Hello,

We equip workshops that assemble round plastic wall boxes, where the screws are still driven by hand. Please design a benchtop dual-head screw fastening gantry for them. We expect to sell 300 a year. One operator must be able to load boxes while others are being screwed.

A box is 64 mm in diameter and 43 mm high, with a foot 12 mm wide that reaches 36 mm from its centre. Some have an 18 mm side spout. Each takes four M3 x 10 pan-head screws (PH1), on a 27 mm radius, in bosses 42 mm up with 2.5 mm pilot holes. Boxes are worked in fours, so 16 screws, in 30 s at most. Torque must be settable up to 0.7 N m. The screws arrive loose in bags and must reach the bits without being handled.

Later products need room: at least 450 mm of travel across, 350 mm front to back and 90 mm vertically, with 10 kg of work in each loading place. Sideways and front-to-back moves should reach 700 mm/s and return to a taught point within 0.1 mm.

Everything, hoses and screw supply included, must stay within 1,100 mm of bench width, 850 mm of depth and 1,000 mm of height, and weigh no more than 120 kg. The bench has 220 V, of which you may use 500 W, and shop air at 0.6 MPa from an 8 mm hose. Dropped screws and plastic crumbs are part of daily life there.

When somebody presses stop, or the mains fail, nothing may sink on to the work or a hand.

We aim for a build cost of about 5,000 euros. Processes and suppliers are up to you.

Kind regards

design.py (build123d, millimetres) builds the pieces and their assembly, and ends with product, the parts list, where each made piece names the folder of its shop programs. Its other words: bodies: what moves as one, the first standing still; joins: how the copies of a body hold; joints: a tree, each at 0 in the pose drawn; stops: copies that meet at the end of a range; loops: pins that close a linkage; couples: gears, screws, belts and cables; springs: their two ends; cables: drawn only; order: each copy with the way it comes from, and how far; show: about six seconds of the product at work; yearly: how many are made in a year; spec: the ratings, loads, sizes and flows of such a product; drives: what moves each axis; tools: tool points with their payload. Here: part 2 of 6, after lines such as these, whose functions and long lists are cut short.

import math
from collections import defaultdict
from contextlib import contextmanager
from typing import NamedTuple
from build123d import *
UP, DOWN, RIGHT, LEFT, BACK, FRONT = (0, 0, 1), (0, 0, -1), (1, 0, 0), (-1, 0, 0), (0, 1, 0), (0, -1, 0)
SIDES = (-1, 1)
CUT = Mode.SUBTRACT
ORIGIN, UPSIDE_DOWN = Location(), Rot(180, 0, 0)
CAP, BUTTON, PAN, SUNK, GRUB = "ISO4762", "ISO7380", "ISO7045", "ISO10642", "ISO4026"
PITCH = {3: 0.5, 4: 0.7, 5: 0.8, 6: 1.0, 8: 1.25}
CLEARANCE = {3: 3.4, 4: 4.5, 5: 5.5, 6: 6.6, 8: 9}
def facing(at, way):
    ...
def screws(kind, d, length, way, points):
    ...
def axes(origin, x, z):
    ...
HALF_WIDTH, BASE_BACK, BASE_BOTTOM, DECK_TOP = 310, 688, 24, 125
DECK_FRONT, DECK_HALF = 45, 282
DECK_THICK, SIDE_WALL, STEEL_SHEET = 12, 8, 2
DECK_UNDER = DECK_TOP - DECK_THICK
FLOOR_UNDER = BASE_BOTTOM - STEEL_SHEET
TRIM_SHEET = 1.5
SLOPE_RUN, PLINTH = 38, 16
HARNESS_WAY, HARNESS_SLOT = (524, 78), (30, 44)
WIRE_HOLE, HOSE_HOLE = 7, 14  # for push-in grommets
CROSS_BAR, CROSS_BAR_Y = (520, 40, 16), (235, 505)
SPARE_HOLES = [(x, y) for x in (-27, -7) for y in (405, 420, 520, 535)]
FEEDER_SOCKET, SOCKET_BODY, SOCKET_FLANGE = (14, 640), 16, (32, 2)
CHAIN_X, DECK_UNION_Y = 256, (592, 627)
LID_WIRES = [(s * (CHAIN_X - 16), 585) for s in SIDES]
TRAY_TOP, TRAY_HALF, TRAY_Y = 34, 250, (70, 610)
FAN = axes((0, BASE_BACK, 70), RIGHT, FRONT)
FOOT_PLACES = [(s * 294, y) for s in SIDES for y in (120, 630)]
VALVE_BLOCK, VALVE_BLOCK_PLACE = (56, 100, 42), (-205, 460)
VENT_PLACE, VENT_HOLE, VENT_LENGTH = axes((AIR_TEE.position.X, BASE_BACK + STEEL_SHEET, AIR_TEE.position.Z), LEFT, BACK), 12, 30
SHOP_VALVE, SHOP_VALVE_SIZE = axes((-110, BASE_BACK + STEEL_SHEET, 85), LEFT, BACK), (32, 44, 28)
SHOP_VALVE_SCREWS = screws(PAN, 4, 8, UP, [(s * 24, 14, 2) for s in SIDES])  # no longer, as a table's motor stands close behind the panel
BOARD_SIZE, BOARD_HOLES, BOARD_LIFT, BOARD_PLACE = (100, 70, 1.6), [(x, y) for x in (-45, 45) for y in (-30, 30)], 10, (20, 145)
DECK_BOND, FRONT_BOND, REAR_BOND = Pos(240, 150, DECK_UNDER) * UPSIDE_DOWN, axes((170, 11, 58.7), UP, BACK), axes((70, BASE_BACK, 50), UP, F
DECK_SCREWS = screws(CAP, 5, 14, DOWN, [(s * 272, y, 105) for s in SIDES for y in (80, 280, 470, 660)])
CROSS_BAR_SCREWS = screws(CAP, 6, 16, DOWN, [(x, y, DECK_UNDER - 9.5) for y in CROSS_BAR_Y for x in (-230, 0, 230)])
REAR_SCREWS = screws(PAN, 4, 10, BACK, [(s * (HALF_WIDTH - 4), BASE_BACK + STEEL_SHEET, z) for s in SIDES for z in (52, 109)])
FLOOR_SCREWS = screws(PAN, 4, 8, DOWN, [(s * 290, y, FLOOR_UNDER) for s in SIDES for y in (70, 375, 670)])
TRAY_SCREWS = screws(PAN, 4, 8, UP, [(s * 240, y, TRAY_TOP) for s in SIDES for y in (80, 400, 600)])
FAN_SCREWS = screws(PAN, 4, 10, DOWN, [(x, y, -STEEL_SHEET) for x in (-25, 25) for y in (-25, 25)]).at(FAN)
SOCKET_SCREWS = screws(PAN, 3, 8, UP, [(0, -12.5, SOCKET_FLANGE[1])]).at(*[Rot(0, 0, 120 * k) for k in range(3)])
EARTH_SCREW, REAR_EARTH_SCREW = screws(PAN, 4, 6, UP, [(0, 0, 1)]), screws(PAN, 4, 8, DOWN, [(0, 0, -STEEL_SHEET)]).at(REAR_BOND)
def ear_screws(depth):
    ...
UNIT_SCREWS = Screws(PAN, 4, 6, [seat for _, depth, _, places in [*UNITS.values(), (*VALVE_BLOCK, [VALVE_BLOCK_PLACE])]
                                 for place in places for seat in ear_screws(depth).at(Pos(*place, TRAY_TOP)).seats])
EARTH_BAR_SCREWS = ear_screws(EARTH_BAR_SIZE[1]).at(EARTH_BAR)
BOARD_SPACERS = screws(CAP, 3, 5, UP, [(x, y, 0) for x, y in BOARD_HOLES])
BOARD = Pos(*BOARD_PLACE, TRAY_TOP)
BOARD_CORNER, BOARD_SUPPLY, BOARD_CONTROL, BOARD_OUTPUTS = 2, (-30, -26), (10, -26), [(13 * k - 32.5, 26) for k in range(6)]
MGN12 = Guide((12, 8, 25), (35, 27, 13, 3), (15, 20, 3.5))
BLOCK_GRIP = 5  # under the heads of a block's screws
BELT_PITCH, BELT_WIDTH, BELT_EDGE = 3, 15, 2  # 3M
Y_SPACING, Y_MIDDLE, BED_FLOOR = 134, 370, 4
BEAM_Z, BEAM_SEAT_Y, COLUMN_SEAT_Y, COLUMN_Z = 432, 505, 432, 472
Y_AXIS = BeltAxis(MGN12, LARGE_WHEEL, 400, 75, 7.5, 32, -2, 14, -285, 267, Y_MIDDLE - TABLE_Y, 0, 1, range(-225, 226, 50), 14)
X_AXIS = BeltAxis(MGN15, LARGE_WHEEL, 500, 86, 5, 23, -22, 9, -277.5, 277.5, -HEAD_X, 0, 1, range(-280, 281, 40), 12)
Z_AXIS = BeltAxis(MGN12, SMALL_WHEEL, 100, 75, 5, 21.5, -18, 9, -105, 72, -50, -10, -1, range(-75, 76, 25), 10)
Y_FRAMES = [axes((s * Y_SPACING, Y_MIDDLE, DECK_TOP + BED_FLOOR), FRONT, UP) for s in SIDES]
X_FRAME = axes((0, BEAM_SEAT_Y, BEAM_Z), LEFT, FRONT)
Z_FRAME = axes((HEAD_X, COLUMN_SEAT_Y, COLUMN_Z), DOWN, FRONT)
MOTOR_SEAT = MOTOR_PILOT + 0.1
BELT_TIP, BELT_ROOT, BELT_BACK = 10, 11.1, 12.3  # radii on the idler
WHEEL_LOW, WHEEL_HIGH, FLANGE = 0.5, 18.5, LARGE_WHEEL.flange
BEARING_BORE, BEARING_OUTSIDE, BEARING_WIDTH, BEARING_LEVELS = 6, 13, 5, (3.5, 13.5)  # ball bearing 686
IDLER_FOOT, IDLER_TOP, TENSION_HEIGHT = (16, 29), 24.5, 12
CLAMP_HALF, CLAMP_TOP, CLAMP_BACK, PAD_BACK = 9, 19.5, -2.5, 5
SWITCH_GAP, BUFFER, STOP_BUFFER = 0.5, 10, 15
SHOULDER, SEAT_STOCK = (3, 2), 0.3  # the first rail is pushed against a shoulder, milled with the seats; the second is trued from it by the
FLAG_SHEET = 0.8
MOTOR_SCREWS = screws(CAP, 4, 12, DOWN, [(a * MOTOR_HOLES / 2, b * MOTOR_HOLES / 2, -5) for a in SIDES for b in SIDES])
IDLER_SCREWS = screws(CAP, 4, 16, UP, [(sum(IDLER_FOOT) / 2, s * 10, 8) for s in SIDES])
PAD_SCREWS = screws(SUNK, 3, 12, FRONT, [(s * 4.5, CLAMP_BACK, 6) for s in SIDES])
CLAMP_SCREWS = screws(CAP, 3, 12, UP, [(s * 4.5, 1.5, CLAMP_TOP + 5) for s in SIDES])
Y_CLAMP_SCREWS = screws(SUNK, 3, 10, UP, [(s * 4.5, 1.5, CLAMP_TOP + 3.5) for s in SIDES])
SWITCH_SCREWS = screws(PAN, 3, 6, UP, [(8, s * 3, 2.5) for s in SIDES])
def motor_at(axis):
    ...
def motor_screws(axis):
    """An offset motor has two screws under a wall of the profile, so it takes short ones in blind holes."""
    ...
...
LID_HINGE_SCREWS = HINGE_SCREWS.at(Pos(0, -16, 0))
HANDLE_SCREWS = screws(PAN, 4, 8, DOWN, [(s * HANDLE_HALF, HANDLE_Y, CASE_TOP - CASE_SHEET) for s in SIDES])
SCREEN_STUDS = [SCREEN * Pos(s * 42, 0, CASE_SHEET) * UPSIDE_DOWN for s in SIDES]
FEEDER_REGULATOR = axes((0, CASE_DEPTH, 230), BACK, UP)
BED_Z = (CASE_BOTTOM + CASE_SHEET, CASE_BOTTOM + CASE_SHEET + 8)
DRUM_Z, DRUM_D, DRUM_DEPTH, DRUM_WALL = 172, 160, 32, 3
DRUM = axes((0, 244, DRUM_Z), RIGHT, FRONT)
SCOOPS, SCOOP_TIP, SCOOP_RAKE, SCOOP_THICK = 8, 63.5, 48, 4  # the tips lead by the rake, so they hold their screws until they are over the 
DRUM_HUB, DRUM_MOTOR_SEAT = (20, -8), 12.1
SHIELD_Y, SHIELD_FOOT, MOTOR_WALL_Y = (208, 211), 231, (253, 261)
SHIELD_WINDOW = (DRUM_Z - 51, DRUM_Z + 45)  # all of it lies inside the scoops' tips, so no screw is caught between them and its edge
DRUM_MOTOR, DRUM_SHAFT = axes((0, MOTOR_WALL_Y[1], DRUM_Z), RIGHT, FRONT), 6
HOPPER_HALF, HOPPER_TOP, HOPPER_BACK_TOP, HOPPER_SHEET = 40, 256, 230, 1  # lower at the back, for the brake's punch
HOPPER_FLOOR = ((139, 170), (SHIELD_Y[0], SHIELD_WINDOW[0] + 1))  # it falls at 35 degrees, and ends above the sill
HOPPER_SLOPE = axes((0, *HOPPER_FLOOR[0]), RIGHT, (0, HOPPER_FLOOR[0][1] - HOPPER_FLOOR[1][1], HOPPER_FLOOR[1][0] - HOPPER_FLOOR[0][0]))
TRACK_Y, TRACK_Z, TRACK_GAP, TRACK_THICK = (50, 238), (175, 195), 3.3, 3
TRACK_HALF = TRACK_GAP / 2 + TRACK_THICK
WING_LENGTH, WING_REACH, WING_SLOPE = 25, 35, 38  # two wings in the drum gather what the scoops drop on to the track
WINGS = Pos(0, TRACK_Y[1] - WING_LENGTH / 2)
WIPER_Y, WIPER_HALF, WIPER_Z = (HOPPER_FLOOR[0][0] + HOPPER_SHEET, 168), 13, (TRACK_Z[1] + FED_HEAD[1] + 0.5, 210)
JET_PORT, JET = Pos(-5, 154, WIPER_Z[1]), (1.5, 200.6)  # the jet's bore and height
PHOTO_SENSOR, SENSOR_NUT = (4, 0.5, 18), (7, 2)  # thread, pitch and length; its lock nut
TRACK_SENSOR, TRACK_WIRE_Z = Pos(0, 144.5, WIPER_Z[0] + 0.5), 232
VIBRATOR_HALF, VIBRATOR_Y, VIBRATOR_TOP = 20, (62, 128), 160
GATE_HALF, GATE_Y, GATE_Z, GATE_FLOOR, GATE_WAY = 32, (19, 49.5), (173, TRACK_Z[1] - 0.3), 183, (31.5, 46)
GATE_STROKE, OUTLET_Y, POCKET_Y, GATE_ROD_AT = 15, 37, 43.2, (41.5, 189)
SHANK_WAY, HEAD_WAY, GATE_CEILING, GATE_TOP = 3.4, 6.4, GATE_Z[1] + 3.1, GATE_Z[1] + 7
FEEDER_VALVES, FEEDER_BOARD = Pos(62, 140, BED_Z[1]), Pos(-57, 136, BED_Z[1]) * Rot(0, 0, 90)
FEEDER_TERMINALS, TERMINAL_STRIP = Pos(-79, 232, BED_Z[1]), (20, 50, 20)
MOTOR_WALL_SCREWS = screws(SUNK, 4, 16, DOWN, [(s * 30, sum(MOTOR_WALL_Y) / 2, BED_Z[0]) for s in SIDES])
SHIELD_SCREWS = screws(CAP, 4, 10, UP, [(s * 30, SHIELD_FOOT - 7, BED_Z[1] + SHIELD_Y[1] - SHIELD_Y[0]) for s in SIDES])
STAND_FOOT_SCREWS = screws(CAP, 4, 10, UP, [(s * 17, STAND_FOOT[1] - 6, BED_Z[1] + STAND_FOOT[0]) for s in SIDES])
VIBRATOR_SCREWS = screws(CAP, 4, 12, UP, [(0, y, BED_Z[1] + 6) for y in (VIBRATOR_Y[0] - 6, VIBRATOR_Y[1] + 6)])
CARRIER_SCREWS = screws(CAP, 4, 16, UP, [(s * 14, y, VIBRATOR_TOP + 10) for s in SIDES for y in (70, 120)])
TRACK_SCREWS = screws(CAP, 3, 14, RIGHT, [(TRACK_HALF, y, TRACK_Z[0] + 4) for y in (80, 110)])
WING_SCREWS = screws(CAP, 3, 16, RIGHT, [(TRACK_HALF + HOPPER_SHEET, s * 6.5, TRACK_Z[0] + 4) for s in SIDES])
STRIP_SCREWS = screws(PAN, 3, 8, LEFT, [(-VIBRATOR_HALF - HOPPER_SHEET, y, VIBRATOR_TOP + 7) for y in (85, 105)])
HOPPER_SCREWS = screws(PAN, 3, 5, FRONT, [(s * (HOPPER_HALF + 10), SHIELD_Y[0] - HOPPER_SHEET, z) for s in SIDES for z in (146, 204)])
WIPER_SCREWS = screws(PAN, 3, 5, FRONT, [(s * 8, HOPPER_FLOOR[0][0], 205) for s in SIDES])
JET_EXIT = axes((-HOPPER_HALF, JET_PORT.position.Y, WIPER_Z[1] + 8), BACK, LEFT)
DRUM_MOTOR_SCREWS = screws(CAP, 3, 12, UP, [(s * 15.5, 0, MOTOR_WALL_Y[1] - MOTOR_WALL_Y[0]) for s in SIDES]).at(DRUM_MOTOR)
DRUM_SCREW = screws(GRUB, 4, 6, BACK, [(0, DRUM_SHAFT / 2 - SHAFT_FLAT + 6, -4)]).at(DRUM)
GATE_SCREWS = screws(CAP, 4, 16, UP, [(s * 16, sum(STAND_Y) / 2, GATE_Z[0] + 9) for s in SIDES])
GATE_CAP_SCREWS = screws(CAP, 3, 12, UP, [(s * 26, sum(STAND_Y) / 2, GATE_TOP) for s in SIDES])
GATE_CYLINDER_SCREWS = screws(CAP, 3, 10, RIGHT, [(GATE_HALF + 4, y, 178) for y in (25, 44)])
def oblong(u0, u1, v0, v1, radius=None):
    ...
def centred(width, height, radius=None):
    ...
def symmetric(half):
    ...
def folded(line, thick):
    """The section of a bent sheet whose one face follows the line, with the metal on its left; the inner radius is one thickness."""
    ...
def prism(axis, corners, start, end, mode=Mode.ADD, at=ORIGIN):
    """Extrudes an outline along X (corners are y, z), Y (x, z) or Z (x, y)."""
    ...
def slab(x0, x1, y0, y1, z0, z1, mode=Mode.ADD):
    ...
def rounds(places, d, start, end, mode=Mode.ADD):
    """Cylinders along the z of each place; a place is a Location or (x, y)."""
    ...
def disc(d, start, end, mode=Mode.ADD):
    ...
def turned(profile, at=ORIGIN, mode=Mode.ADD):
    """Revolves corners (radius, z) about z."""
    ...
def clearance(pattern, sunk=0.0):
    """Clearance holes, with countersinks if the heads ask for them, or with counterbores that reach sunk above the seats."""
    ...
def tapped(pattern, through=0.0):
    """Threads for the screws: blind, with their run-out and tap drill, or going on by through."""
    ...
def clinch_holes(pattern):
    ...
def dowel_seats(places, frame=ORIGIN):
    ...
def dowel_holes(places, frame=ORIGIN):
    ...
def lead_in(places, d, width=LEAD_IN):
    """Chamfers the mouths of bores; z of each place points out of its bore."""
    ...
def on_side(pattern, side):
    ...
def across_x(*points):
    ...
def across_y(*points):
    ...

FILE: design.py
def make_deck():
    """The machine's bed: a steel plate, masked where the Y beds, motors and earth terminal lie."""
    with BuildPart() as part:
        slab(-DECK_HALF, DECK_HALF, DECK_FRONT, BASE_BACK, DECK_UNDER, DECK_TOP)
        tapped(DECK_SCREWS)
        tapped(CROSS_BAR_SCREWS)
        tapped(EARTH_SCREW.at(DECK_BOND))
        motors = [frame * motor_at(Y_AXIS) for frame in Y_FRAMES]
        rounds(motors, MOTOR_SEAT, 0, DECK_THICK, CUT)
        lead_in([motor * UPSIDE_DOWN for motor in motors], MOTOR_SEAT)
        tapped(MOTOR_SCREWS.at(*motors), through=6)
        tapped(rail_screws(Y_AXIS).at(*Y_FRAMES))
        tapped(IDLER_SCREWS.at(idler_at(Y_AXIS)).at(*Y_FRAMES))
        tapped(END_BLOCK_SCREWS.at(*BED_END_FRAMES).at(*Y_FRAMES))
        tapped(fixed_anchor_screws(Y_CHAIN).at(*Y_CHAIN_FRAMES))
        rounds([frame * Pos(*Y_SWITCH_WIRE) for frame in Y_FRAMES], WIRE_HOLE, -BED_FLOOR - DECK_THICK, 0, CUT)
        rounds(LID_WIRES, WIRE_HOLE, DECK_UNDER, DECK_TOP, CUT)
        rounds(SPARE_HOLES, 4, DECK_UNDER, DECK_TOP, CUT)  # M4, for a screw presenter
        rounds([(s * CHAIN_X, y) for s in SIDES for y in DECK_UNION_Y], 10, DECK_UNDER, DECK_TOP, CUT)  # M10 x 1
        rounds([FEEDER_SOCKET], SOCKET_BODY + 0.5, DECK_UNDER, DECK_TOP, CUT)
        tapped(SOCKET_SCREWS.at(Pos(*FEEDER_SOCKET, DECK_TOP)))
    return part.part


def make_cross_bar():
    with BuildPart() as part:
        prism("Z", centred(*CROSS_BAR[:2]), -CROSS_BAR[2], 0)
        clearance(CROSS_BAR_SCREWS.inside(Pos(0, CROSS_BAR_Y[0], DECK_UNDER)), sunk=8)
    return part.part


def make_rear_panel():
    with BuildPart() as part:
        prism("Y", oblong(-HALF_WIDTH, HALF_WIDTH, BASE_BOTTOM, DECK_TOP, 2), BASE_BACK, BASE_BACK + STEEL_SHEET)
        clearance(REAR_SCREWS)
        clearance(FAN_SCREWS)
        clearance(REAR_EARTH_SCREW)
        clearance(SHOP_VALVE_SCREWS.at(SHOP_VALVE))
        rounds([VENT_PLACE], VENT_HOLE + 0.2, -STEEL_SHEET, 0, CUT)
        with BuildSketch(Plane(FAN)):
            for x in range(-21, 22, 7):
                with Locations((x, 0)):
                    SlotOverall(2 * math.sqrt(27**2 - x**2), 4, rotation=90)
            with GridLocations(450, 0, 2, 1), GridLocations(10, 0, 7, 1):
                SlotOverall(50, 4, rotation=90)
        extrude(amount=-STEEL_SHEET, mode=CUT)
    return part.part


def make_floor_plate():
    with BuildPart() as part:
        prism("Z", oblong(-304, 304, PLINTH + 4, BASE_BACK, 4), FLOOR_UNDER, BASE_BOTTOM)
        clearance(FLOOR_SCREWS)
        for x, y in FOOT_PLACES:  # it drops past the feet, with the electrics on it
            prism("Z", centred(39, 33, 8), FLOOR_UNDER, BASE_BOTTOM, CUT, Pos(x + math.copysign(4, x), y))
        rounds(TRAY_SCREWS.seats, 7.1, FLOOR_UNDER - TRAY_TOP, 0, CUT)  # for clinch standoffs M4
    return part.part


def make_tray():
    with BuildPart() as part:
        prism("Z", oblong(-TRAY_HALF, TRAY_HALF, *TRAY_Y, 4), TRAY_TOP - STEEL_SHEET, TRAY_TOP)
        clearance(TRAY_SCREWS)
        for pattern in (UNIT_SCREWS, BOARD_SPACERS.at(BOARD), EARTH_BAR_SCREWS):
            clinch_holes(pattern)
    return part.part


def make_output_board():
    with BuildPart() as part:
        prism("Z", centred(*BOARD_SIZE[:2], BOARD_CORNER), 0, BOARD_SIZE[2])
        rounds(BOARD_HOLES, 3.2, 0, BOARD_SIZE[2], CUT)
    return part.part


def make_regulator_bracket():
    with BuildPart() as part:
        prism("Y", folded([(54, 0), (0, 0), (0, -24)], STEEL_SHEET), -21, 21)
        prism("Z", [(0, -21), (54, -21, 14), (54, 21, 14), (0, 21)], -30, 1, Mode.INTERSECT)
        rounds([(REGULATOR_OUT, 0)], REGULATOR_NECK + 0.5, -STEEL_SHEET, 0, CUT)
        clearance(REGULATOR_SCREWS)
    return part.part


# ================================================================ belt axes


def rail_shoulder(axis):
    edge = axis.gauge + axis.guide.rail[0] / 2
    slab(-axis.rail / 2, axis.rail / 2, edge, edge + SHOULDER[0], 0, SHOULDER[1])


def drive_holes(axis):
    """The motor's seat and the threads for motor, rails, idler and home switch, in the beam and the column."""
    rounds([motor_at(axis)], MOTOR_SEAT, 0, 2, CUT)
    lead_in([motor_at(axis) * UPSIDE_DOWN], MOTOR_SEAT)
    rounds([motor_at(axis)], axis.wheel.way, 0, axis.web, CUT)
    tapped(motor_screws(axis), through=0 if axis.wheel.offset else 3)
    tapped(rail_screws(axis), through=3)
    tapped(IDLER_SCREWS.at(idler_at(axis)), through=2)
    tapped(SWITCH_SCREWS.at(switch_at(axis)))


def saddle_holes(axis, sunk):
    clearance(block_screws(axis.guide).at(*blocks_at(axis)), sunk=sunk)
    tapped(FLAG_SCREW.at(flag_at(axis)))


def make_y_bed():
    with BuildPart() as part:
        prism("X", symmetric(BED_HALF), *BED_ENDS)
        rail_shoulder(Y_AXIS)
        rounds([(Y_AXIS.motor, 0)], Y_AXIS.wheel.way, -BED_FLOOR, 0, CUT)
        rounds([Y_SWITCH_WIRE], WIRE_HOLE, -BED_FLOOR, 0, CUT)
        clearance(rail_screws(Y_AXIS))
        clearance(IDLER_SCREWS.at(idler_at(Y_AXIS)))
        clearance(END_BLOCK_SCREWS.at(*BED_END_FRAMES))
        tapped(SWITCH_SCREWS.at(switch_at(Y_AXIS)), through=2)
    return part.part


def make_y_cover():
    with BuildPart() as part:
        prism("X", symmetric(Y_COVER_HALF), *BED_ENDS)
        tapped(Y_COVER_SCREWS.at(*BED_END_FRAMES))
    return part.part


def make_end_block():
    with BuildPart() as part:
        slab(-END_BLOCK[0], 0, -END_BLOCK[1], END_BLOCK[1], 0, END_BLOCK[2])
        clearance(END_BLOCK_SCREWS, sunk=8)
        clearance(Y_TENSION.inside(BED_END_FRAMES[0]), sunk=7)
        tapped(END_PLATE_SCREWS)
        tapped(stop_studs(Y_STOPS, 1).inside(BED_END_FRAMES[0]))
    return part.part


def make_end_plate():
    with BuildPart() as part:
        prism("X", oblong(-Y_HALF, Y_HALF, -BED_FLOOR, Y_COVER_TOP, 1), 0, TRIM_SHEET)
        clearance(END_PLATE_SCREWS)
        clearance(Y_COVER_SCREWS)
    return part.part

def y_saddle_section(stock=0.0):
    under, wing, top, roof = Y_AXIS.top - stock, Y_AXIS.top + BLOCK_GRIP, TABLE_UNDER - DECK_TOP - BED_FLOOR, Y_AXIS.floor + CLAMP_TOP
    return symmetric([(*corner, 0.4) for corner in ((16, roof), (16, under), (Y_CHEEK[1], under), (Y_CHEEK[1], top), (Y_CHEEK[0], top), (Y_CHEEK[0], wing), (36, wing), (36, Y_ROOF_TOP))])


def make_y_saddle():
    with BuildPart() as part:
        prism("X", y_saddle_section(), -Y_AXIS.saddle / 2, Y_AXIS.saddle / 2)
        saddle_holes(Y_AXIS, 5)
        clearance(Y_CLAMP_SCREWS.at(clamp_at(Y_AXIS)))
        tapped(SADDLE_SCREWS)
        dowel_seats(SADDLE_DOWELS)
    return part.part


def wrapping_saddle(axis, web, cheek, reach):
    """A carriage whose cheeks reach round the axis's cover, with a rib down to the belt clamp."""
    with BuildPart() as part:
        prism("X", symmetric([(cheek[1], axis.top), (cheek[1], reach), (cheek[0], reach), (cheek[0], axis.top + web)]), -axis.saddle / 2, axis.saddle / 2)
        prism("Z", oblong(axis.clamp - CLAMP_HALF, axis.clamp + CLAMP_HALF, -6, 6, 2), axis.floor + CLAMP_TOP, axis.top)
        saddle_holes(axis, web)
        clearance(CLAMP_SCREWS.at(clamp_at(axis)), sunk=30)
    return part.part


def make_x_saddle():
    with BuildPart() as part:
        add(wrapping_saddle(X_AXIS, 10, X_ARM, BEAM_SEAT_Y - COLUMN_SEAT_Y + COLUMN_BACK))
        tapped(COLUMN_SCREWS.at(Z_FRAME).inside(X_FRAME * Pos(X_AXIS.carriage, 0)))
        dowel_seats(COLUMN_DOWELS, X_FRAME * Pos(X_AXIS.carriage, 0))
    return part.part


def make_z_saddle():
    with BuildPart() as part:
        add(wrapping_saddle(Z_AXIS, 7, Z_CHEEK, COLUMN_SEAT_Y - HEAD.position.Y - PLATE_THICK))
        tapped(HEAD_SCREWS.at(HEAD).inside(Z_FRAME * Pos(Z_AXIS.carriage, 0)))
        dowel_seats(HEAD_DOWELS, Z_FRAME * Pos(Z_AXIS.carriage, 0))
    return part.part


# The turning outer rings are 0.01 tight. The inner rings slide on the pin with 0.01 of play, and lie with a spacer between its head and the block.
OUTER_SEAT, INNER_SEAT, PIN_END = BEARING_OUTSIDE / 2 - 0.005, BEARING_BORE / 2 - 0.005, 2.51
IDLER_PROFILE = [(OUTER_SEAT + 0.3, WHEEL_LOW), (FLANGE / 2, WHEEL_LOW), (FLANGE / 2, WHEEL_LOW + 1), (BELT_TIP, WHEEL_LOW + 1), (BELT_TIP, WHEEL_HIGH - 1), (FLANGE / 2, WHEEL_HIGH - 1),
                 (FLANGE / 2, WHEEL_HIGH), (OUTER_SEAT + 0.3, WHEEL_HIGH), (OUTER_SEAT, WHEEL_HIGH - 0.3), (OUTER_SEAT, BEARING_LEVELS[1]), (5.5, BEARING_LEVELS[1]),
                 (5.5, BEARING_LEVELS[0] + BEARING_WIDTH), (OUTER_SEAT, BEARING_LEVELS[0] + BEARING_WIDTH), (OUTER_SEAT, WHEEL_LOW + 0.3)]
# The pin's end is 0.02 tight in the steel block's reamed hole.
IDLER_PIN_PROFILE = [(0, 1), (4, 1), (4, BEARING_LEVELS[0]), (INNER_SEAT, BEARING_LEVELS[0]), (INNER_SEAT, WHEEL_HIGH), (PIN_END, WHEEL_HIGH), (PIN_END, IDLER_TOP - 0.5), (2.1, IDLER_TOP), (0, IDLER_TOP)]


def make_idler():
    with BuildPart() as part:
        turned(IDLER_PROFILE)
    return part.part


def make_idler_pin():
    with BuildPart() as part:
        turned(IDLER_PIN_PROFILE)
    return part.part


def make_idler_block():
    near, far = IDLER_FOOT
    with BuildPart() as part:
        slab(near, far, -14.5, 14.5, 0, 8)
        slab(near, far, -5.5, 5.5, 8, IDLER_TOP)
        prism("Z", [(near, -5.5), (near, 5.5), (-5.5, 5.5, 5.5), (-5.5, -5.5, 5.5)], WHEEL_HIGH + 1, IDLER_TOP)
        disc(8, WHEEL_HIGH, WHEEL_HIGH + 1)
        disc(5, WHEEL_HIGH, IDLER_TOP, CUT)
        with BuildSketch():
            with Locations(*[(seat.position.X, seat.position.Y) for seat in IDLER_SCREWS.seats]):
                SlotCenterToCenter(3.5, CLEARANCE[4])
        extrude(amount=8, mode=CUT)
        rounds(across_x((0, TENSION_HEIGHT)), 4, near, far, CUT)  # M4, for the tension screw
    return part.part


def make_belt_clamp():
    """With its toothed pad it makes a slot of the belt's own section, and is pushed over the belt edgewise: six teeth carry the pull, and nothing is tightened on the rubber."""
    with BuildPart() as part:
        slab(-CLAMP_HALF, CLAMP_HALF, CLAMP_BACK, 15, 1, CLAMP_TOP)
        slab(-CLAMP_HALF, CLAMP_HALF, PAD_BACK, BELT_BACK, 1, BELT_EDGE + BELT_WIDTH + 0.3, CUT)
        tapped(CLAMP_SCREWS)
        clearance(PAD_SCREWS._replace(length=PAD_BACK - CLAMP_BACK))
    return part.part


def make_home_flag():
    with BuildPart() as part:
        prism("Z", folded([(9.5, FLAG_SHEET / 2), (FLAG_SHEET, FLAG_SHEET / 2), (FLAG_SHEET, 10)], FLAG_SHEET), -4, 6.8)
        slab(0, 3.2, -1, 10, -4, 0.2, CUT)
        clearance(FLAG_SCREW)
    return part.part


def post_section(side):
    """The outline with its four grooves, and the hollow."""
    near, far = side * HALF_WIDTH, side * POST_OUTER
    face = lambda x, deep, grooves, way: [p for y in grooves for p in ((x, y - way), (x + deep, y - way), (x + deep, y + way), (x, y + way))]
    return ([(near, POST_Y[0], 1), (far, POST_Y[0], 1), *face(far, -side * 0.8, POST_GROOVES, 0.8), (far, POST_Y[1], 1), (near, POST_Y[1], 1), *face(near, side * 0.8, POST_GROOVES[::-1], -0.8)],
            [oblong(near + side * POST_WALL, far - side * POST_WALL, POST_Y[0] + 8, POST_Y[1] - 8, 1.5)])


def post(side):
    section, (hollow,) = post_section(side)
    with BuildPart() as part:
        prism("Z", section, BASE_BOTTOM, POST_TOP)
        prism("Z", hollow, BASE_BOTTOM, POST_TOP, CUT)
        for pattern in (POST_SCREWS, BEAM_SCREWS):
            clearance(on_side(pattern, side), sunk=POST_THICK)
        dowel_holes(POST_DOWELS[side])
        tapped(on_side(BEAM_COVER_SCREWS, side))
        tapped(POST_CAP_SCREWS.at(POST_CAPS[side > 0]))
        tapped(stop_studs(X_STOPS, -side).at(X_FRAME))
        if side < 0:
            clearance(X_TENSION.at(X_FRAME), sunk=POST_THICK)
            prism("X", centred(*HARNESS_SLOT, 6), -POST_WALL, 0, CUT, Pos(-HALF_WIDTH, *HARNESS_WAY))
            prism("X", centred(22, 46, 6), -POST_WALL, 0, CUT, Pos(-HALF_WIDTH, HARNESS_Y - 0.5, BEAM_Z - 3))
            rounds(across_x(X_SWITCH_WIRE), WIRE_HOLE, -HALF_WIDTH - POST_WALL, -HALF_WIDTH, CUT)
        else:
            tapped(PENDANT_PEGS, through=1)
    return part.part


def make_left_post():
    return post(-1)


def make_right_post():
    return post(1)


def make_post_cap():
    with BuildPart() as part:
        prism("Z", centred(POST_THICK, POST_Y[1] - POST_Y[0], 1), 0, TRIM_SHEET)
        clearance(POST_CAP_SCREWS)
    return part.part


def make_beam():
    with BuildPart() as part:
        prism("X", symmetric(BEAM_SECTION_HALF), -HALF_WIDTH, HALF_WIDTH)
        for void in BEAM_VOIDS:
            prism("X", oblong(*void, 1.5), -HALF_WIDTH, HALF_WIDTH, CUT)
        prism("Z", oblong(-HALF_WIDTH - 10, X_AXIS.motor + 33, -32, 32, 6.5), BEAM_BACK, BEAM_BACK + 3.5, CUT)
        rail_shoulder(X_AXIS)
        drive_holes(X_AXIS)
        tapped(BEAM_SCREWS.inside(X_FRAME))
        prism("Y", oblong(-HARNESS_EXIT[1], -HARNESS_EXIT[0], -59.5, -33.5, 6.5), -BEAM_HALF, -39.5, CUT)
        tapped(CABLE_PLATE_SCREWS.at(CABLE_PLATE).inside(X_FRAME), through=1)
        tapped(fixed_anchor_screws(X_CHAIN).at(X_CHAIN_FRAME).inside(X_FRAME), through=1)
        rounds([(-X_MOTOR_WIRE, 0)], HOSE_HOLE, BEAM_BACK, BEAM_BACK + 3.5, CUT)
    return part.part


def beam_cover_section():
    """Across and out from the posts: a crowned face, with ribs behind it under the screws and edges."""
    rise, half = BEAM_COVER_CROWN, BEAM_COVER_HALF
    radius = (half**2 + rise**2) / (2 * rise)
    crown = (0, BEAM_COVER_THICK - radius + math.hypot(radius, half * radius / (radius - rise)), radius * 0.99)
    ribs = [(half, 0, 0.5), (32.5, 0, 0.5), (32.5, 3, 0.5), (23.5, 3, 0.5), (23.5, 0, 0.5), (12.5, 0, 0.5), (12.5, 4.5, 1)]
    return [(-half, BEAM_COVER_THICK - rise), crown, (half, BEAM_COVER_THICK - rise), *symmetric(ribs)]


BEAM_COVER = axes((0, POST_Y[0], BEAM_Z), LEFT, FRONT)


def make_beam_cover():
    with BuildPart() as part:
        prism("X", beam_cover_section(), -POST_OUTER, POST_OUTER)
        clearance(BEAM_COVER_SCREWS.inside(BEAM_COVER), sunk=5)
    return part.part


def make_cable_plate():
    with BuildPart() as part:
        prism("Z", oblong(-16, 18, -16, 16, 2), 0, TRIM_SHEET)
        clearance(CABLE_PLATE_SCREWS)
    return part.part


def make_column():
    with BuildPart() as part:
        prism("X", symmetric(COLUMN_SECTION_HALF), *COLUMN_ENDS)
        for void in COLUMN_VOIDS:
            prism("X", oblong(*void, 1.5), *COLUMN_ENDS, CUT)
        rail_shoulder(Z_AXIS)
        drive_holes(Z_AXIS)
        clearance(COLUMN_SCREWS, sunk=6)
        dowel_holes(COLUMN_DOWELS, Z_FRAME)
        tapped(CAP_SCREWS.at(*CAP_FRAMES))
        tapped(HOOD_SCREWS.at(HOOD).inside(Z_FRAME))
        rounds([Z_FRAME.inverse() * HOOD * place for place in across_x(Z_SWITCH_WIRE)], WIRE_HOLE, -COLUMN_HALF, -35, CUT)
    return part.part


def make_z_cover():
    with BuildPart() as part:
        prism("X", symmetric(Z_COVER_HALF), *COLUMN_ENDS)
        tapped(Z_COVER_SCREWS.at(*CAP_FRAMES))
    return part.part


def make_column_cap():
    with BuildPart() as part:
        prism("X", symmetric([(COLUMN_HALF, COLUMN_BACK, 1), (COLUMN_HALF, 18, 2), (29, 29, 2)]), 0, CAP_THICK)
        clearance(CAP_SCREWS)
        clearance(Z_COVER_SCREWS)
        clearance(Z_TENSION.inside(CAP_FRAMES[0]))
        tapped(stop_studs(Z_STOPS, 1).inside(CAP_FRAMES[0]), through=2)
    return part.part


X_ANCHOR_SCREWS = moving_anchor_screws(X_CHAIN).at(X_CHAIN_FRAME * moving_anchor_at(X_CHAIN))


def make_hood():
    t, (front, back) = TRIM_SHEET, HOOD_Y
    with BuildPart() as part:
        prism("Y", folded([(HOOD_HALF, -HOOD_SKIRT), (HOOD_HALF, 0), (-HOOD_HALF, 0), (-HOOD_HALF, -HOOD_SKIRT)], t), front + 2 * t, back - 2 * t)
        prism("X", folded([(HOOD_SHELF[1], HOOD_SHELF[0]), (back, HOOD_SHELF[0]), (back, 0), (front, 0), (front, -22)], t), 2 * t - HOOD_HALF, HOOD_HALF - 2 * t)
        clearance(HOOD_SCREWS)
        clinch_holes(JUNCTION_SCREWS)
        clinch_holes(X_ANCHOR_SCREWS.inside(HOOD))
        rounds(across_x(Z_SWITCH_WIRE), WIRE_HOLE, -HOOD_HALF, -COLUMN_HALF, CUT)
    return part.part


# ================================================================ head


def make_head_plate():
    with BuildPart() as part:
        prism("Y", symmetric(PLATE_HALF), 0, PLATE_THICK)
        clearance(HEAD_SCREWS, sunk=7)
        dowel_holes(HEAD_DOWELS, HEAD)
        clearance(ARM_SCREW.at(*TOOLS))
        dowel_holes([tool * at for tool in TOOLS for at in ARM_DOWELS])
        for tool in TOOLS:
            half = MGN12.rail[0] / 2 + 0.01
            prism("Z", oblong(-TOOL_RAIL_LENGTH / 2 - BUFFER - 2, TOOL_RAIL_LENGTH / 2 + 4, -half, half, 3.5), 0, RAIL_GROOVE, CUT, tool * TOOL_RAIL)
        tapped(TOOL_RAIL_SCREWS.at(*TOOLS), through=4)
        tapped(TOOL_BUFFER.at(*TOOLS), through=7)
        for pattern in BRACKET_SCREWS:
            clearance(pattern.at(*[tool * cylinder for tool, cylinder in zip(TOOLS, CYLINDERS)]))
        rounds(across_y(*[(s * (BIT_SPACING + ROD_X + t * 7), z) for s in SIDES for t in SIDES for z in SPARE_LEVELS]), 4, 0, PLATE_THICK, CUT)  # M4, spare
    return part.part


def make_shelf():
    with BuildPart() as part:
        prism("Z", symmetric([(SHELF_HALF, -DRIVER_SIZE[1] / 2, 2), (SHELF_HALF, 52, 2), (20, 52), (15, 47, 5.5)]), *SHELF_Z)
        disc(DRIVER_BOSS, *SHELF_Z, CUT)
        lead_in([Pos(0, 0, SHELF_Z[1])], DRIVER_BOSS)
        rounds(CYLINDERS, ROD + 0.4, *SHELF_Z, CUT)
        dowel_holes(SHELF_DOWELS)
        clearance(SHELF_SCREWS)
        clearance(DRIVER_SCREWS, sunk=5)
    return part.part


def make_slider():
    with BuildPart() as part:
        slab(-SLIDER_HALF, SLIDER_HALF, *SLIDER_Y, SHELF_Z[1], SLIDER_TOP)
        slab(MGN12.block[1] / 2, SLIDER_HALF, SLIDER_Y[1], SLIDER_Y[1] + SLIDER_LIP, SHELF_Z[1], SLIDER_TOP)
        clearance(SLIDER_SCREWS, sunk=4)
        dowel_seats(SHELF_DOWELS)
        tapped(SHELF_SCREWS)
    return part.part


def make_cylinder_bracket():
    """The cylinder is screwed in with thread locker, until its ports face outboard."""
    low, under, top = BRACKET_Z
    back = BIT_AHEAD - ROD_Y
    with BuildPart() as part:
        prism("X", [(-11, under), (back - 6.5, under), (back - 6.5, low), (back, low), (back, top), (-11, top)], -BRACKET_HALF, BRACKET_HALF)
        disc(CYLINDER_NOSE, under, top, CUT)  # M16 x 1.5
        disc(CYLINDER_NOSE + 1, low, under, CUT)
        tapped(BRACKET_SCREWS[0], through=1)
        tapped(BRACKET_SCREWS[1])
    return part.part


# The rod floats in the shelf with 0.45 of play, as the rail guides both. It runs up to a shoulder inside the spring; its end is M5, and its head is tapped M6 for the piston rod.
PUSH_ROD_END, PUSH_ROD_TAP = 80, 12
PUSH_ROD_PROFILE = [(0, PUSH_ROD_END), (2, PUSH_ROD_END), (2.5, PUSH_ROD_END + 0.5), (2.5, SHELF_Z[0] - 1.6), (1.9, SHELF_Z[0] - 1.6), (1.9, SHELF_Z[0]), (ROD / 2 - 0.025, SHELF_Z[0]),
                    (ROD / 2 - 0.025, SHELF_Z[1] + CUSHION), (3.6, SHELF_Z[1] + CUSHION), (3.6, COUPLER_Z[0]), (COUPLER / 2, COUPLER_Z[0]), (COUPLER / 2, COUPLER_Z[1]), (0, COUPLER_Z[1])]


def make_push_rod():
    with BuildPart() as part:
        turned(PUSH_ROD_PROFILE)
        disc(ROD, COUPLER_Z[1] - PUSH_ROD_TAP, COUPLER_Z[1], CUT)
        disc(ROD - PITCH[ROD], COUPLER_Z[1] - PUSH_ROD_TAP - 2, COUPLER_Z[1], CUT)
    return part.part


CUSHION_SPRING = {"wire": 1.2, "outer": 10, "active_coils": 20, "free_length": 70, "fitted_length": COUPLER_Z[0] - SHELF_Z[1]}
JAW_SPRING = {"wire": 0.5, "outer": 4, "active_coils": 6, "free_length": 10, "fitted_length": JAW_SPRING_SEATS[1] - JAW_SPRING_SEATS[0]}


def coil(spring):
    with BuildPart() as part:
        disc(spring["outer"], 0, spring["fitted_length"])
        disc(spring["outer"] - 2 * spring["wire"], 0, spring["fitted_length"], CUT)
    return part.part


def make_cushion_spring():
    return coil(CUSHION_SPRING)


def make_jaw_spring():
    return coil(JAW_SPRING)


def make_nose_arm():
    with BuildPart() as part:
        prism("Z", [(-ARM_HALF, BIT_AHEAD), (-ARM_HALF, -ARM_HALF, ARM_HALF), (ARM_HALF, -ARM_HALF, ARM_HALF), (ARM_HALF, BIT_AHEAD)], 0, ARM_THICK)
        disc(SPIGOT, 0, ARM_THICK, CUT)
        lead_in([UPSIDE_DOWN, Pos(0, 0, ARM_THICK)], SPIGOT)
        rounds([(0, 22)], 5.5, 0, ARM_THICK, CUT)
        tapped(ARM_SCREW)
        dowel_seats(ARM_DOWELS)
        rounds(NOSE_SCREW.seats, 4, -8, 1, CUT)  # M4
    return part.part


def make_nose():
    lip = [(INLET * Pos(s * 6, 0, INLET_FACE)).position for s in SIDES]
    with BuildPart() as part:
        prism("Y", [(-7, 0), (lip[0].X, 0), (lip[0].X, lip[0].Z, 3.1), (lip[1].X, lip[1].Z), (8, -32, 3.5), (8, NOSE_BOTTOM), (-8, NOSE_BOTTOM), (-8, -12), (-7, -9, 3.5)], -NOSE_HALF, NOSE_HALF)
        slab(-8, 8, -NOSE_EARS, NOSE_EARS, NOSE_BOTTOM, -14)
        for s in SIDES:
            prism("Y", oblong(-JAW_HALF - 0.1, JAW_HALF + 0.1, NOSE_BOTTOM - 5, -7, 3.5), s * JAW_SLOT_FLOOR, s * NOSE_EARS, CUT)
            rounds(across_y((0, JAW_SPRING_Z)), JAW_SPRING["outer"] + 0.2, s * JAW_SPRING_SEATS[0], s * NOSE_EARS, CUT)
        disc(SPIGOT - 0.04, 0, ARM_THICK)
        disc(BIT + 0.3, NOSE_BOTTOM, ARM_THICK, CUT)
        disc(SCREW_WAY, NOSE_BOTTOM, -24, CUT)
        rounds([INLET], SCREW_WAY, 1, INLET_FACE, CUT)
        rounds([INLET], TUBE, INLET_FACE - TUBE_SEAT, INLET_FACE + 1, CUT)
        rounds(across_x(*[(s * JAW_PIVOT[0], JAW_PIVOT[1]) for s in SIDES]), JAW_PIN_SEAT, -20, 20, CUT)
    return part.part


def make_jaw():
    (mouth, throat), (chamber, seat) = JAW_FUNNEL, JAW_GROOVES[0]
    with BuildPart() as part:
        prism("X", JAW_OUTLINE, -JAW_HALF, JAW_HALF)
        prism("Y", symmetric(JAW_FLANK), 0, NOSE_EARS + 1, Mode.INTERSECT)
        with BuildSketch(Plane.XY.offset(JAW_TIP)), Locations((0, JAW_FACE)):
            Circle(JAW_HALF)
            Circle(BEAK_ROUND[0] / 2, mode=CUT)
        extrude(amount=BEAK_ROUND[1], mode=CUT)
        for d, low in JAW_GROOVES:
            rounds([(0, JAW_FACE)], d, low, throat, CUT)
        with Locations((0, JAW_FACE, seat)):
            Sphere(chamber / 2, mode=CUT)
        turned([(0, NOSE_BOTTOM), (mouth / 2, NOSE_BOTTOM), (mouth / 2, JAW_TOP), (chamber / 2, throat), (0, throat)], Pos(0, JAW_FACE), CUT)
        rounds(across_x(JAW_PIVOT), JAW_PIN + 0.15, -JAW_HALF, JAW_HALF, CUT)
        rounds(across_y((0, JAW_SPRING_Z)), JAW_SPRING["outer"] + 0.2, 0, JAW_SPRING_SEATS[1], CUT)
    return part.part


# The lower end is 0.03 tight in its reamed seat. The 8 x 6 feed tube is stretched over the neck, whose mouth is flared so that no screw's tip catches on it.
SPOUT_NECK, SPOUT_FLARE = 7.2, 6.8
SPOUT_PROFILE = [(SCREW_WAY / 2, 0), (TUBE / 2 - 0.2, 0), (TUBE / 2 + 0.015, 0.6), (TUBE / 2 + 0.015, TUBE_SEAT + 2), (SPOUT_NECK / 2, TUBE_SEAT + 3), (SPOUT_NECK / 2, TUBE_LENGTH),
                 (SPOUT_FLARE / 2, TUBE_LENGTH), (SCREW_WAY / 2, TUBE_LENGTH - (SPOUT_FLARE - SCREW_WAY) / 2 / math.tan(math.radians(30)))]


def make_spout():
    with BuildPart() as part:
        turned(SPOUT_PROFILE)
    return part.part


# ================================================================ fixtures


def fixture_plate(depth, low, thick):
    prism("Z", oblong(-FIXTURE_HALF, FIXTURE_HALF, 0, depth, PLATE_CORNER), low, low + thick)

def make_table_plate():
    with BuildPart() as part:
        fixture_plate(TABLE_DEPTH, 0, LAMINATE)
        for frame, fixture in zip(Y_FRAMES, FIXTURES):  # one pattern for the left table, one for the right
            clearance(SADDLE_SCREWS.at(frame * Pos(Y_AXIS.carriage, 0)).inside(fixture), sunk=6)
            dowel_holes([frame * Pos(Y_AXIS.carriage, 0) * place for place in SADDLE_DOWELS], fixture)
        tapped(SUB_SCREWS, through=5)
        dowel_seats(SUB_DOWELS)
        rounds([(s * seat.position.X, seat.position.Y) for s in SIDES for seat in ARM_STRIP_SCREWS.seats], 4, 0, LAMINATE, CUT)  # M4
    return part.part


def make_sub_plate():
    with BuildPart() as part:
        fixture_plate(SUB_DEPTH, LAMINATE, LAMINATE)
        clearance(SUB_SCREWS)
        clearance(LUG_SCREWS.at(*LUGS), sunk=5)
        dowel_holes(SUB_DOWELS)
        tapped(PILLAR_SCREWS, through=3)
        rounds(PILLAR_PLACES, PILLAR_SPIGOT[0], 2 * LAMINATE - PILLAR_SPIGOT[1] - 0.2, 2 * LAMINATE, CUT)
        tapped(ACTUATOR_SCREWS, through=3)
    return part.part


def make_tier_plate():
    with BuildPart() as part:
        fixture_plate(TIER_DEPTH, TIER_Z, LAMINATE)
        clearance(PILLAR_SCREWS)
        clearance(REST_SCREWS, sunk=7)
        rounds(PILLAR_PLACES, PILLAR_SPIGOT[0], TIER_Z, TIER_Z + PILLAR_SPIGOT[1] + 0.2, CUT)
        rounds([seat for seat in SUB_SCREWS.seats if seat.position.Y < TIER_DEPTH], KEY_HOLE, PILLAR[1], PILLAR[1] + LAMINATE, CUT)
        dowel_seats(NEST_DOWELS)
    return part.part


def make_nest():
    with BuildPart() as part:
        fixture_plate(NEST_DEPTH, NEST_Z[0], NEST_Z[1] - NEST_Z[0])
        rounds(BOX_PLACES, BOX_SEAT, *NEST_Z, CUT)
        lead_in([Pos(x, y, NEST_Z[1]) for x, y in BOX_PLACES], BOX_SEAT)
        for x, y in BOX_PLACES:
            prism("Z", centred(2 * BOX_KEY[1] - 20 + 0.8, BOX_KEY[0] + 0.4, 5.5), *NEST_Z, CUT, Pos(x + math.copysign(10, x), y))
        clearance(PILLAR_SCREWS, sunk=6)
        dowel_holes(NEST_DOWELS)
        clearance(REST_SCREWS)
        rounds([(0, 26), (-70, 6.5), (70, 6.5)], 5.5, *NEST_Z, CUT)
    return part.part


PILLAR_END = [(CLEARANCE[4] / 2, -PILLAR_SPIGOT[1]), (PILLAR_SPIGOT[0] / 2 - 0.3, -PILLAR_SPIGOT[1]), (PILLAR_SPIGOT[0] / 2 - 0.02, 0.3 - PILLAR_SPIGOT[1]), (PILLAR_SPIGOT[0] / 2 - 0.02, 0),
              (PILLAR[0] / 2 - 0.3, 0), (PILLAR[0] / 2, 0.3)]
PILLAR_PROFILE = [*PILLAR_END, *[(r, PILLAR[1] - z) for r, z in reversed(PILLAR_END)]]
LID_PIN_LENGTH, LID_PIN_TAP = LID_Z[0] - NEST_Z[1], 6.5
LID_PIN_PROFILE = [(0, 0), (3.5, 0), (4, 0.5), (4, LID_PIN_LENGTH), (0, LID_PIN_LENGTH)]


def make_pillar():
    with BuildPart() as part:
        turned(PILLAR_PROFILE)
    return part.part


def make_lid_pin():
    with BuildPart() as part:
        turned(LID_PIN_PROFILE)
        disc(3, LID_PIN_LENGTH - LID_PIN_TAP, LID_PIN_LENGTH, CUT)
        disc(2.5, LID_PIN_LENGTH - LID_PIN_TAP - 1, LID_PIN_LENGTH, CUT)
    return part.part


def make_lid():
    holes = [(x + BOX_SCREWS * math.cos(k * math.pi / 2), y + BOX_SCREWS * math.sin(k * math.pi / 2)) for x, y in BOX_PLACES for k in range(4)]
    with BuildPart() as part:
        prism("Z", oblong(-FIXTURE_HALF, FIXTURE_HALF, *LID_Y, PLATE_CORNER), *LID_Z)
        rounds(holes, LID_HOLE, *LID_Z, CUT)
        lead_in([Pos(x, y, LID_Z[1]) for x, y in holes], LID_HOLE, 0.3)
        clearance(LID_SCREWS.at(*LID_ARMS))
        clearance(LID_PIN_SCREWS)
    return part.part


def make_lid_rest():
    with BuildPart() as part:
        prism("Z", oblong(-10, 10, *REST_Y, 2), NEST_Z[1], LID_Z[0])
        tapped(REST_SCREWS)
    return part.part


def make_lid_arm():
    y, z = LID_PIVOT
    with BuildPart() as part:
        prism("X", [(144, NEST_Z[1] + 1), (170, NEST_Z[1] + 1, 3.5), (176, z - 9, 3), (y + 12.5, z - 9, 6), (y + 12.5, z + 9, 6), (166, z + 9, 3.5), (166, LID_Z[0]), (144, LID_Z[0])], -LID_ARM_HALF, LID_ARM_HALF)
        rounds(across_x(LID_PIVOT), PIVOT_PIN, -LID_ARM_HALF, LID_ARM_HALF, CUT)
        rounds(PIVOT_SCREW.seats, 4, -12, 1, CUT)  # M4
        rounds([CROSS_PIN], CROSS_PIN_SEAT, -10, 10, CUT)
        tapped(LID_SCREWS)
    return part.part


def make_lug():
    y, z = LID_PIVOT
    with BuildPart() as part:
        prism("X", [(y - 10, 2 * LAMINATE), (y + 10, 2 * LAMINATE), (y + 10, z + 9, 8), (y - 10, z + 9, 8)], -LUG_THICK / 2, LUG_THICK / 2)
        rounds(across_x(LID_PIVOT), PIVOT_PIN + 0.1, -LUG_THICK / 2, LUG_THICK / 2, CUT)
        tapped(LUG_SCREWS)
    return part.part


def make_chain_strip():
    with BuildPart() as part:
        prism("Z", [(57, 210, 2), (98, 210, 2), (98, 202, 2), (124, 202, 2), (124, TABLE_DEPTH, 2), (57, TABLE_DEPTH, 2)], LAMINATE, LAMINATE + 3)
        clearance(ARM_STRIP_SCREWS)
        tapped(moving_anchor_screws(Y_CHAIN).at(Y_CHAIN_FRAMES[1] * moving_anchor_at(Y_CHAIN)).inside(FIXTURES[1]), through=1)
    return part.part


# ================================================================ feeder


def make_feeder_pan():
    t, half = CASE_SHEET, CASE_INNER
    with BuildPart() as part:
        prism("Y", folded([(-half, PAN_TOP), (-half, CASE_BOTTOM), (half, CASE_BOTTOM), (half, PAN_TOP)], t), 3 * t, CASE_DEPTH - 3 * t)
        prism("X", folded([(t, PAN_TOP), (t, CASE_BOTTOM), (CASE_DEPTH - t, CASE_BOTTOM), (CASE_DEPTH - t, PAN_TOP)], t), 2 * t - half, half - 2 * t)
        rounds(across_y(*LAMP_PLACES), LAMP_HOLE + 0.2, 0, 5, CUT)
        rounds(across_y(*LOW_PLUGS), SMALL_HOLE, 0, 5, CUT)
        rounds(across_y(LARGE_PLUG), LARGE_HOLE, 0, 5, CUT)
        prism("Y", [(-6, CASE_BOTTOM - 1), (6, CASE_BOTTOM - 1), (6, 48, 6), (-6, 48, 6)], 0, 7, CUT)
        rounds(across_y(*HOSE_EXITS, *SERVICE_EXITS), HOSE_HOLE, CASE_DEPTH - 5, CASE_DEPTH, CUT)
        clearance(FEEDER_FEET)
        clinch_holes(CASE_SCREWS)
    return part.part


def make_feeder_shell():
    t = CASE_SHEET
    with BuildPart() as part:
        prism("Z", folded([(-CASE_HALF, CASE_SEAM), (-CASE_HALF, 0), (CASE_HALF, 0), (CASE_HALF, CASE_SEAM)], t), CASE_SKIRT, CASE_WAIST)
        prism("Z", centred(*SCREEN_WINDOW, 1), -1, t + 1, CUT, SCREEN)
        rounds(SCREEN_STUDS, 3, 0, t, CUT)  # for clinch studs M3
        rounds(across_y(*SMALL_PLUGS), SMALL_HOLE, 0, t, CUT)
        clearance(CASE_SCREWS)
    return part.part


def make_feeder_side():
    with BuildPart() as part:
        prism("X", [(CASE_SEAM, CASE_SKIRT), (CASE_DEPTH, CASE_SKIRT), (CASE_DEPTH, CASE_TOP, 2 * CASE_SHEET), (CASE_SEAM, CASE_TOP)], CASE_INNER, CASE_HALF)
        clearance(on_side(CASE_SCREWS, 1))
    return part.part


def make_feeder_back():
    with BuildPart() as part:
        prism("X", folded([(CASE_DEPTH, CASE_SKIRT), (CASE_DEPTH, CASE_TOP), (CASE_SEAM, CASE_TOP), (CASE_SEAM, CASE_TOP - CASE_LIP)], CASE_SHEET), -CASE_INNER, CASE_INNER)
        prism("Z", oblong(*FILL_OPENING, 4), CASE_TOP - CASE_SHEET, CASE_TOP, CUT)
        clearance(HANDLE_SCREWS)
        clinch_holes(HINGE_SCREWS)
        clearance(REGULATOR_SCREWS.at(FEEDER_REGULATOR))
    return part.part


def make_feeder_lid():
    # Its corners have open bend reliefs
    t, seam, low = CASE_SHEET, LID_SEAM - 0.5, CASE_WAIST + 0.5
    slope, length = LID_SLOPE, math.hypot(LID_CREASE, CASE_TOP - LID_BROW)
    on_slope = lambda along, under: tuple((slope * Pos(0, along, -under)).position)[1:]
    with BuildPart() as part:
        line = folded([(seam, CASE_TOP), (LID_CREASE, CASE_TOP), (0, LID_BROW), (0, low)], t)
        prism("X", line, 2 * t - CASE_HALF, CASE_HALF - 2 * t)
        prism("Y", folded([(CASE_HALF, -3 * t), (CASE_HALF, 0), (-CASE_HALF, 0), (-CASE_HALF, -3 * t)], t), 2, length - 2, at=slope)
        for s in SIDES:
            prism("X", [(0, low), (seam, low), (seam, CASE_TOP), (LID_CREASE + 6, CASE_TOP), on_slope(length - 2, 3 * t), on_slope(2, 3 * t), (0, LID_BROW - 6)], s * CASE_INNER, s * CASE_HALF)
        slab(0.5 - CASE_INNER, CASE_INNER - 0.5, LID_CREASE + 4, seam, CASE_TOP - t, CASE_TOP)
        slab(0.5 - CASE_INNER, CASE_INNER - 0.5, 0, t, low, LID_BROW - 4)
        rounds([LID_KNOB], CLEARANCE[4], -t, 0, CUT)
        clinch_holes(LID_HINGE_SCREWS)
    return part.part


def make_hatch():
    with BuildPart() as part:
        prism("Z", oblong(*HATCH, 4), CASE_TOP, CASE_TOP + STEEL_SHEET)
        rounds([(0, sum(FILL_OPENING[2:]) / 2)], 20, CASE_TOP, CASE_TOP + STEEL_SHEET, CUT)
        rounds(HATCH_STUDS, 3, 0, STEEL_SHEET, CUT)  # for clinch studs M3
    return part.part


def make_feeder_bed():
    with BuildPart() as part:
        prism("Z", oblong(-92, 92, 10, CASE_DEPTH - 10, 5), *BED_Z)
        clearance(MOTOR_WALL_SCREWS)
        for pattern in (FEEDER_FEET, VIBRATOR_SCREWS, SHIELD_SCREWS, STAND_FOOT_SCREWS, ear_screws(VALVE_BLOCK[1]).at(FEEDER_VALVES), ear_screws(TERMINAL_STRIP[1]).at(FEEDER_TERMINALS),
                        BOARD_SPACERS.at(FEEDER_BOARD)):
            tapped(pattern, through=6)
    return part.part


def make_drum_shield():
    (front, back), half, top = SHIELD_Y, DRUM_D / 2 + 3, DRUM_Z + DRUM_D / 2 + 2
    with BuildPart() as part:
        prism("X", folded([(front, top), (front, BED_Z[1]), (SHIELD_FOOT, BED_Z[1])], back - front), -half, half)
        prism("Y", symmetric([(40, BED_Z[0]), (40, 92, 10), (half, 135, 10), (half, 215, 10), (44, top, 10)]), front, SHIELD_FOOT, Mode.INTERSECT)
        prism("Y", oblong(HOPPER_SHEET - HOPPER_HALF, HOPPER_HALF - HOPPER_SHEET, *SHIELD_WINDOW, 8), *SHIELD_Y, CUT)
        tapped(HOPPER_SCREWS, through=2)
        clearance(SHIELD_SCREWS)
    return part.part


def make_motor_wall():
    with BuildPart() as part:
        prism("Y", symmetric([(40, BED_Z[1]), (40, 60), (24, DRUM_Z + 24, 10)]), *MOTOR_WALL_Y)
        rounds([DRUM_MOTOR], DRUM_MOTOR_SEAT, 0, MOTOR_WALL_Y[1] - MOTOR_WALL_Y[0], CUT)
        clearance(DRUM_MOTOR_SCREWS)
        tapped(MOTOR_WALL_SCREWS)
    return part.part


def make_drum():
    inner = DRUM_D / 2 - DRUM_WALL
    with BuildPart() as part:
        disc(DRUM_D, 0, DRUM_DEPTH)
        disc(*DRUM_HUB, 0)
        with BuildSketch(Plane.XY.offset(5)) as room:
            Circle(inner)
            with PolarLocations(SCOOP_TIP, SCOOPS), Locations(Rot(0, 0, -SCOOP_RAKE) * Pos(15, 0)):
                SlotCenterToCenter(30, SCOOP_THICK, mode=CUT)
            fillet([v for v in room.vertices() if math.hypot(v.X, v.Y) > inner - 0.1], 3.5)
        extrude(amount=DRUM_DEPTH, mode=CUT)
        disc(DRUM_SHAFT, DRUM_HUB[1], 5, CUT)
        rounds(DRUM_SCREW.inside(DRUM).seats, 4, -8, 2, CUT)  # M4
    return part.part


def make_hopper():
    t, ((front, high), (back, low)) = HOPPER_SHEET, HOPPER_FLOOR
    floor, length = HOPPER_SLOPE, math.hypot(back - front, high - low)
    on_floor = lambda along, above: tuple((floor * Pos(0, along, above)).position)[1:]
    with BuildPart() as part:
        prism("X", folded([(front, HOPPER_TOP), (front, high), on_floor(length - 0.6, 0)], t), 2 * t - HOPPER_HALF, HOPPER_HALF - 2 * t)
        prism("Y", folded([(-HOPPER_HALF, 3 * t), (-HOPPER_HALF, 0), (HOPPER_HALF, 0), (HOPPER_HALF, 3 * t)], t), 2, length - 5, at=floor)
        for s in SIDES:
            prism("X", [on_floor(2, 3 * t), on_floor(length - 5, 3 * t), (back - 2 * t, low + 16), (back - 2 * t, HOPPER_BACK_TOP), (front + 30, HOPPER_TOP), (front, HOPPER_TOP), (front, high + 6)], s * (HOPPER_HALF - t), s * HOPPER_HALF)
            ear = [(s * (HOPPER_HALF - t), back - 2 * t - 1), (s * (HOPPER_HALF - t), back), (s * (HOPPER_HALF + 16), back)]
            prism("Z", folded(ear if s < 0 else ear[::-1], t), low + 18, HOPPER_BACK_TOP - 2)
        prism("Y", oblong(-6.5, 6.5, TRACK_Z[0] - 1, TRACK_Z[1] + FED_HEAD[1] + 0.8, 1), front - 1, front + 2, CUT)  # only screws that hang in the track pass
        clearance(HOPPER_SCREWS)
        for seat in WIPER_SCREWS.seats:
            prism("Y", centred(CLEARANCE[3], CLEARANCE[3] + 2, CLEARANCE[3] / 2), 0, t, CUT, Pos(seat.position))
        rounds(across_y((0, TRACK_WIRE_Z)), WIRE_HOLE, front, front + t, CUT)
        rounds([JET_EXIT], WIRE_HOLE, -t, 0, CUT)
    return part.part


def make_wing():
    corner = TRACK_Z[1] + HOPPER_SHEET
    edge = (WING_REACH, corner + (WING_REACH - TRACK_HALF) * math.tan(math.radians(WING_SLOPE)))
    with BuildPart() as part:
        prism("Y", folded([edge, (TRACK_HALF, corner), (TRACK_HALF, TRACK_Z[0])], HOPPER_SHEET), -WING_LENGTH / 2, WING_LENGTH / 2)
        clearance(WING_SCREWS)
    return part.part


def make_wiper():
    """It is set in the hopper's slots to 0.5 over the hanging heads. Its slanted face ploughs lying screws off the track, and a jet in that face blows away those that lodge in the gap."""
    (front, back), (bore, height) = WIPER_Y, JET
    x, y, top = JET_PORT.position
    with BuildPart() as part:
        prism("Z", [(-WIPER_HALF, front), (WIPER_HALF, front), (WIPER_HALF, front + 6), (WIPER_HALF + front + 6 - back, back), (-WIPER_HALF, back)], *WIPER_Z)
        tapped(WIPER_SCREWS)
        rounds([JET_PORT], 5, -5, 0, CUT)  # M5
        rounds([JET_PORT], 4.2, -6.5, 0, CUT)
        rounds([JET_PORT], 2.2, height - top - bore / 2 - 0.5, 0, CUT)
        rounds([facing((x, y, height), (1, 1, 0))], bore, 0, WIPER_HALF, CUT)
        rounds([TRACK_SENSOR], PHOTO_SENSOR[0], -1, PHOTO_SENSOR[2], CUT)  # M4 x 0.5
    return part.part


def make_track_rail(stock=0.0):
    with BuildPart() as part:
        slab(0, TRACK_THICK, *TRACK_Y, TRACK_Z[0], TRACK_Z[1] + stock)
        clearance(TRACK_SCREWS)
        clearance(WING_SCREWS.at(WINGS))
    return part.part


RAIL_SPACER = (CLEARANCE[3], 6, TRACK_GAP)  # bore, diameter, length


def make_rail_spacer():
    return make_sleeve(*RAIL_SPACER)


def make_track_carrier():
    with BuildPart() as part:
        slab(-VIBRATOR_HALF, VIBRATOR_HALF, *VIBRATOR_Y, VIBRATOR_TOP, TRACK_Z[0])
        slab(-TRACK_GAP / 2, TRACK_GAP / 2, *VIBRATOR_Y, TRACK_Z[0], TRACK_Z[0] + 8)
        clearance(CARRIER_SCREWS, sunk=6)
        clearance(TRACK_SCREWS)
        tapped(STRIP_SCREWS)
    return part.part


def make_hold_down():
    """It is set in its slots to 0.4 over the heads of the screws in the track."""
    under = TRACK_Z[1] + FED_HEAD[1] + 0.4
    with BuildPart() as part:
        prism("Y", folded([(-VIBRATOR_HALF, VIBRATOR_TOP + 1.5), (-VIBRATOR_HALF, under), (4, under)], HOPPER_SHEET), TRACK_Y[0] + 2, HOPPER_FLOOR[0][0] - 4)
        for seat in STRIP_SCREWS.seats:
            prism("X", centred(CLEARANCE[3], CLEARANCE[3] + 3, CLEARANCE[3] / 2), 0, HOPPER_SHEET, CUT, Pos(seat.position))
    return part.part


OUTLETS = [Pos(s * GATE_STROKE, OUTLET_Y, GATE_Z[0]) for s in SIDES]


def make_separator():
    """Its top carries the track on, 0.3 lower, up to the slide."""
    with BuildPart() as part:
        slab(-GATE_HALF, GATE_HALF, *GATE_Y, *GATE_Z)
        slab(-GATE_HALF, GATE_HALF, *GATE_WAY, GATE_FLOOR, GATE_Z[1], CUT)
        slab(-SHANK_WAY / 2, SHANK_WAY / 2, GATE_WAY[1], GATE_Y[1], GATE_FLOOR, GATE_Z[1], CUT)
        rounds(OUTLETS, SCREW_WAY, 0, GATE_FLOOR - GATE_Z[0], CUT)
        lead_in([outlet * Pos(0, 0, GATE_FLOOR - GATE_Z[0]) for outlet in OUTLETS], SCREW_WAY)
        rounds(OUTLETS, TUBE, 0, TUBE_SEAT, CUT)
        clearance(GATE_SCREWS, sunk=20)
        tapped(GATE_CAP_SCREWS)
        tapped(GATE_CYLINDER_SCREWS)
    return part.part


GATE_ROD = screws(CAP, 3, 5, RIGHT, [(27, *GATE_ROD_AT)])
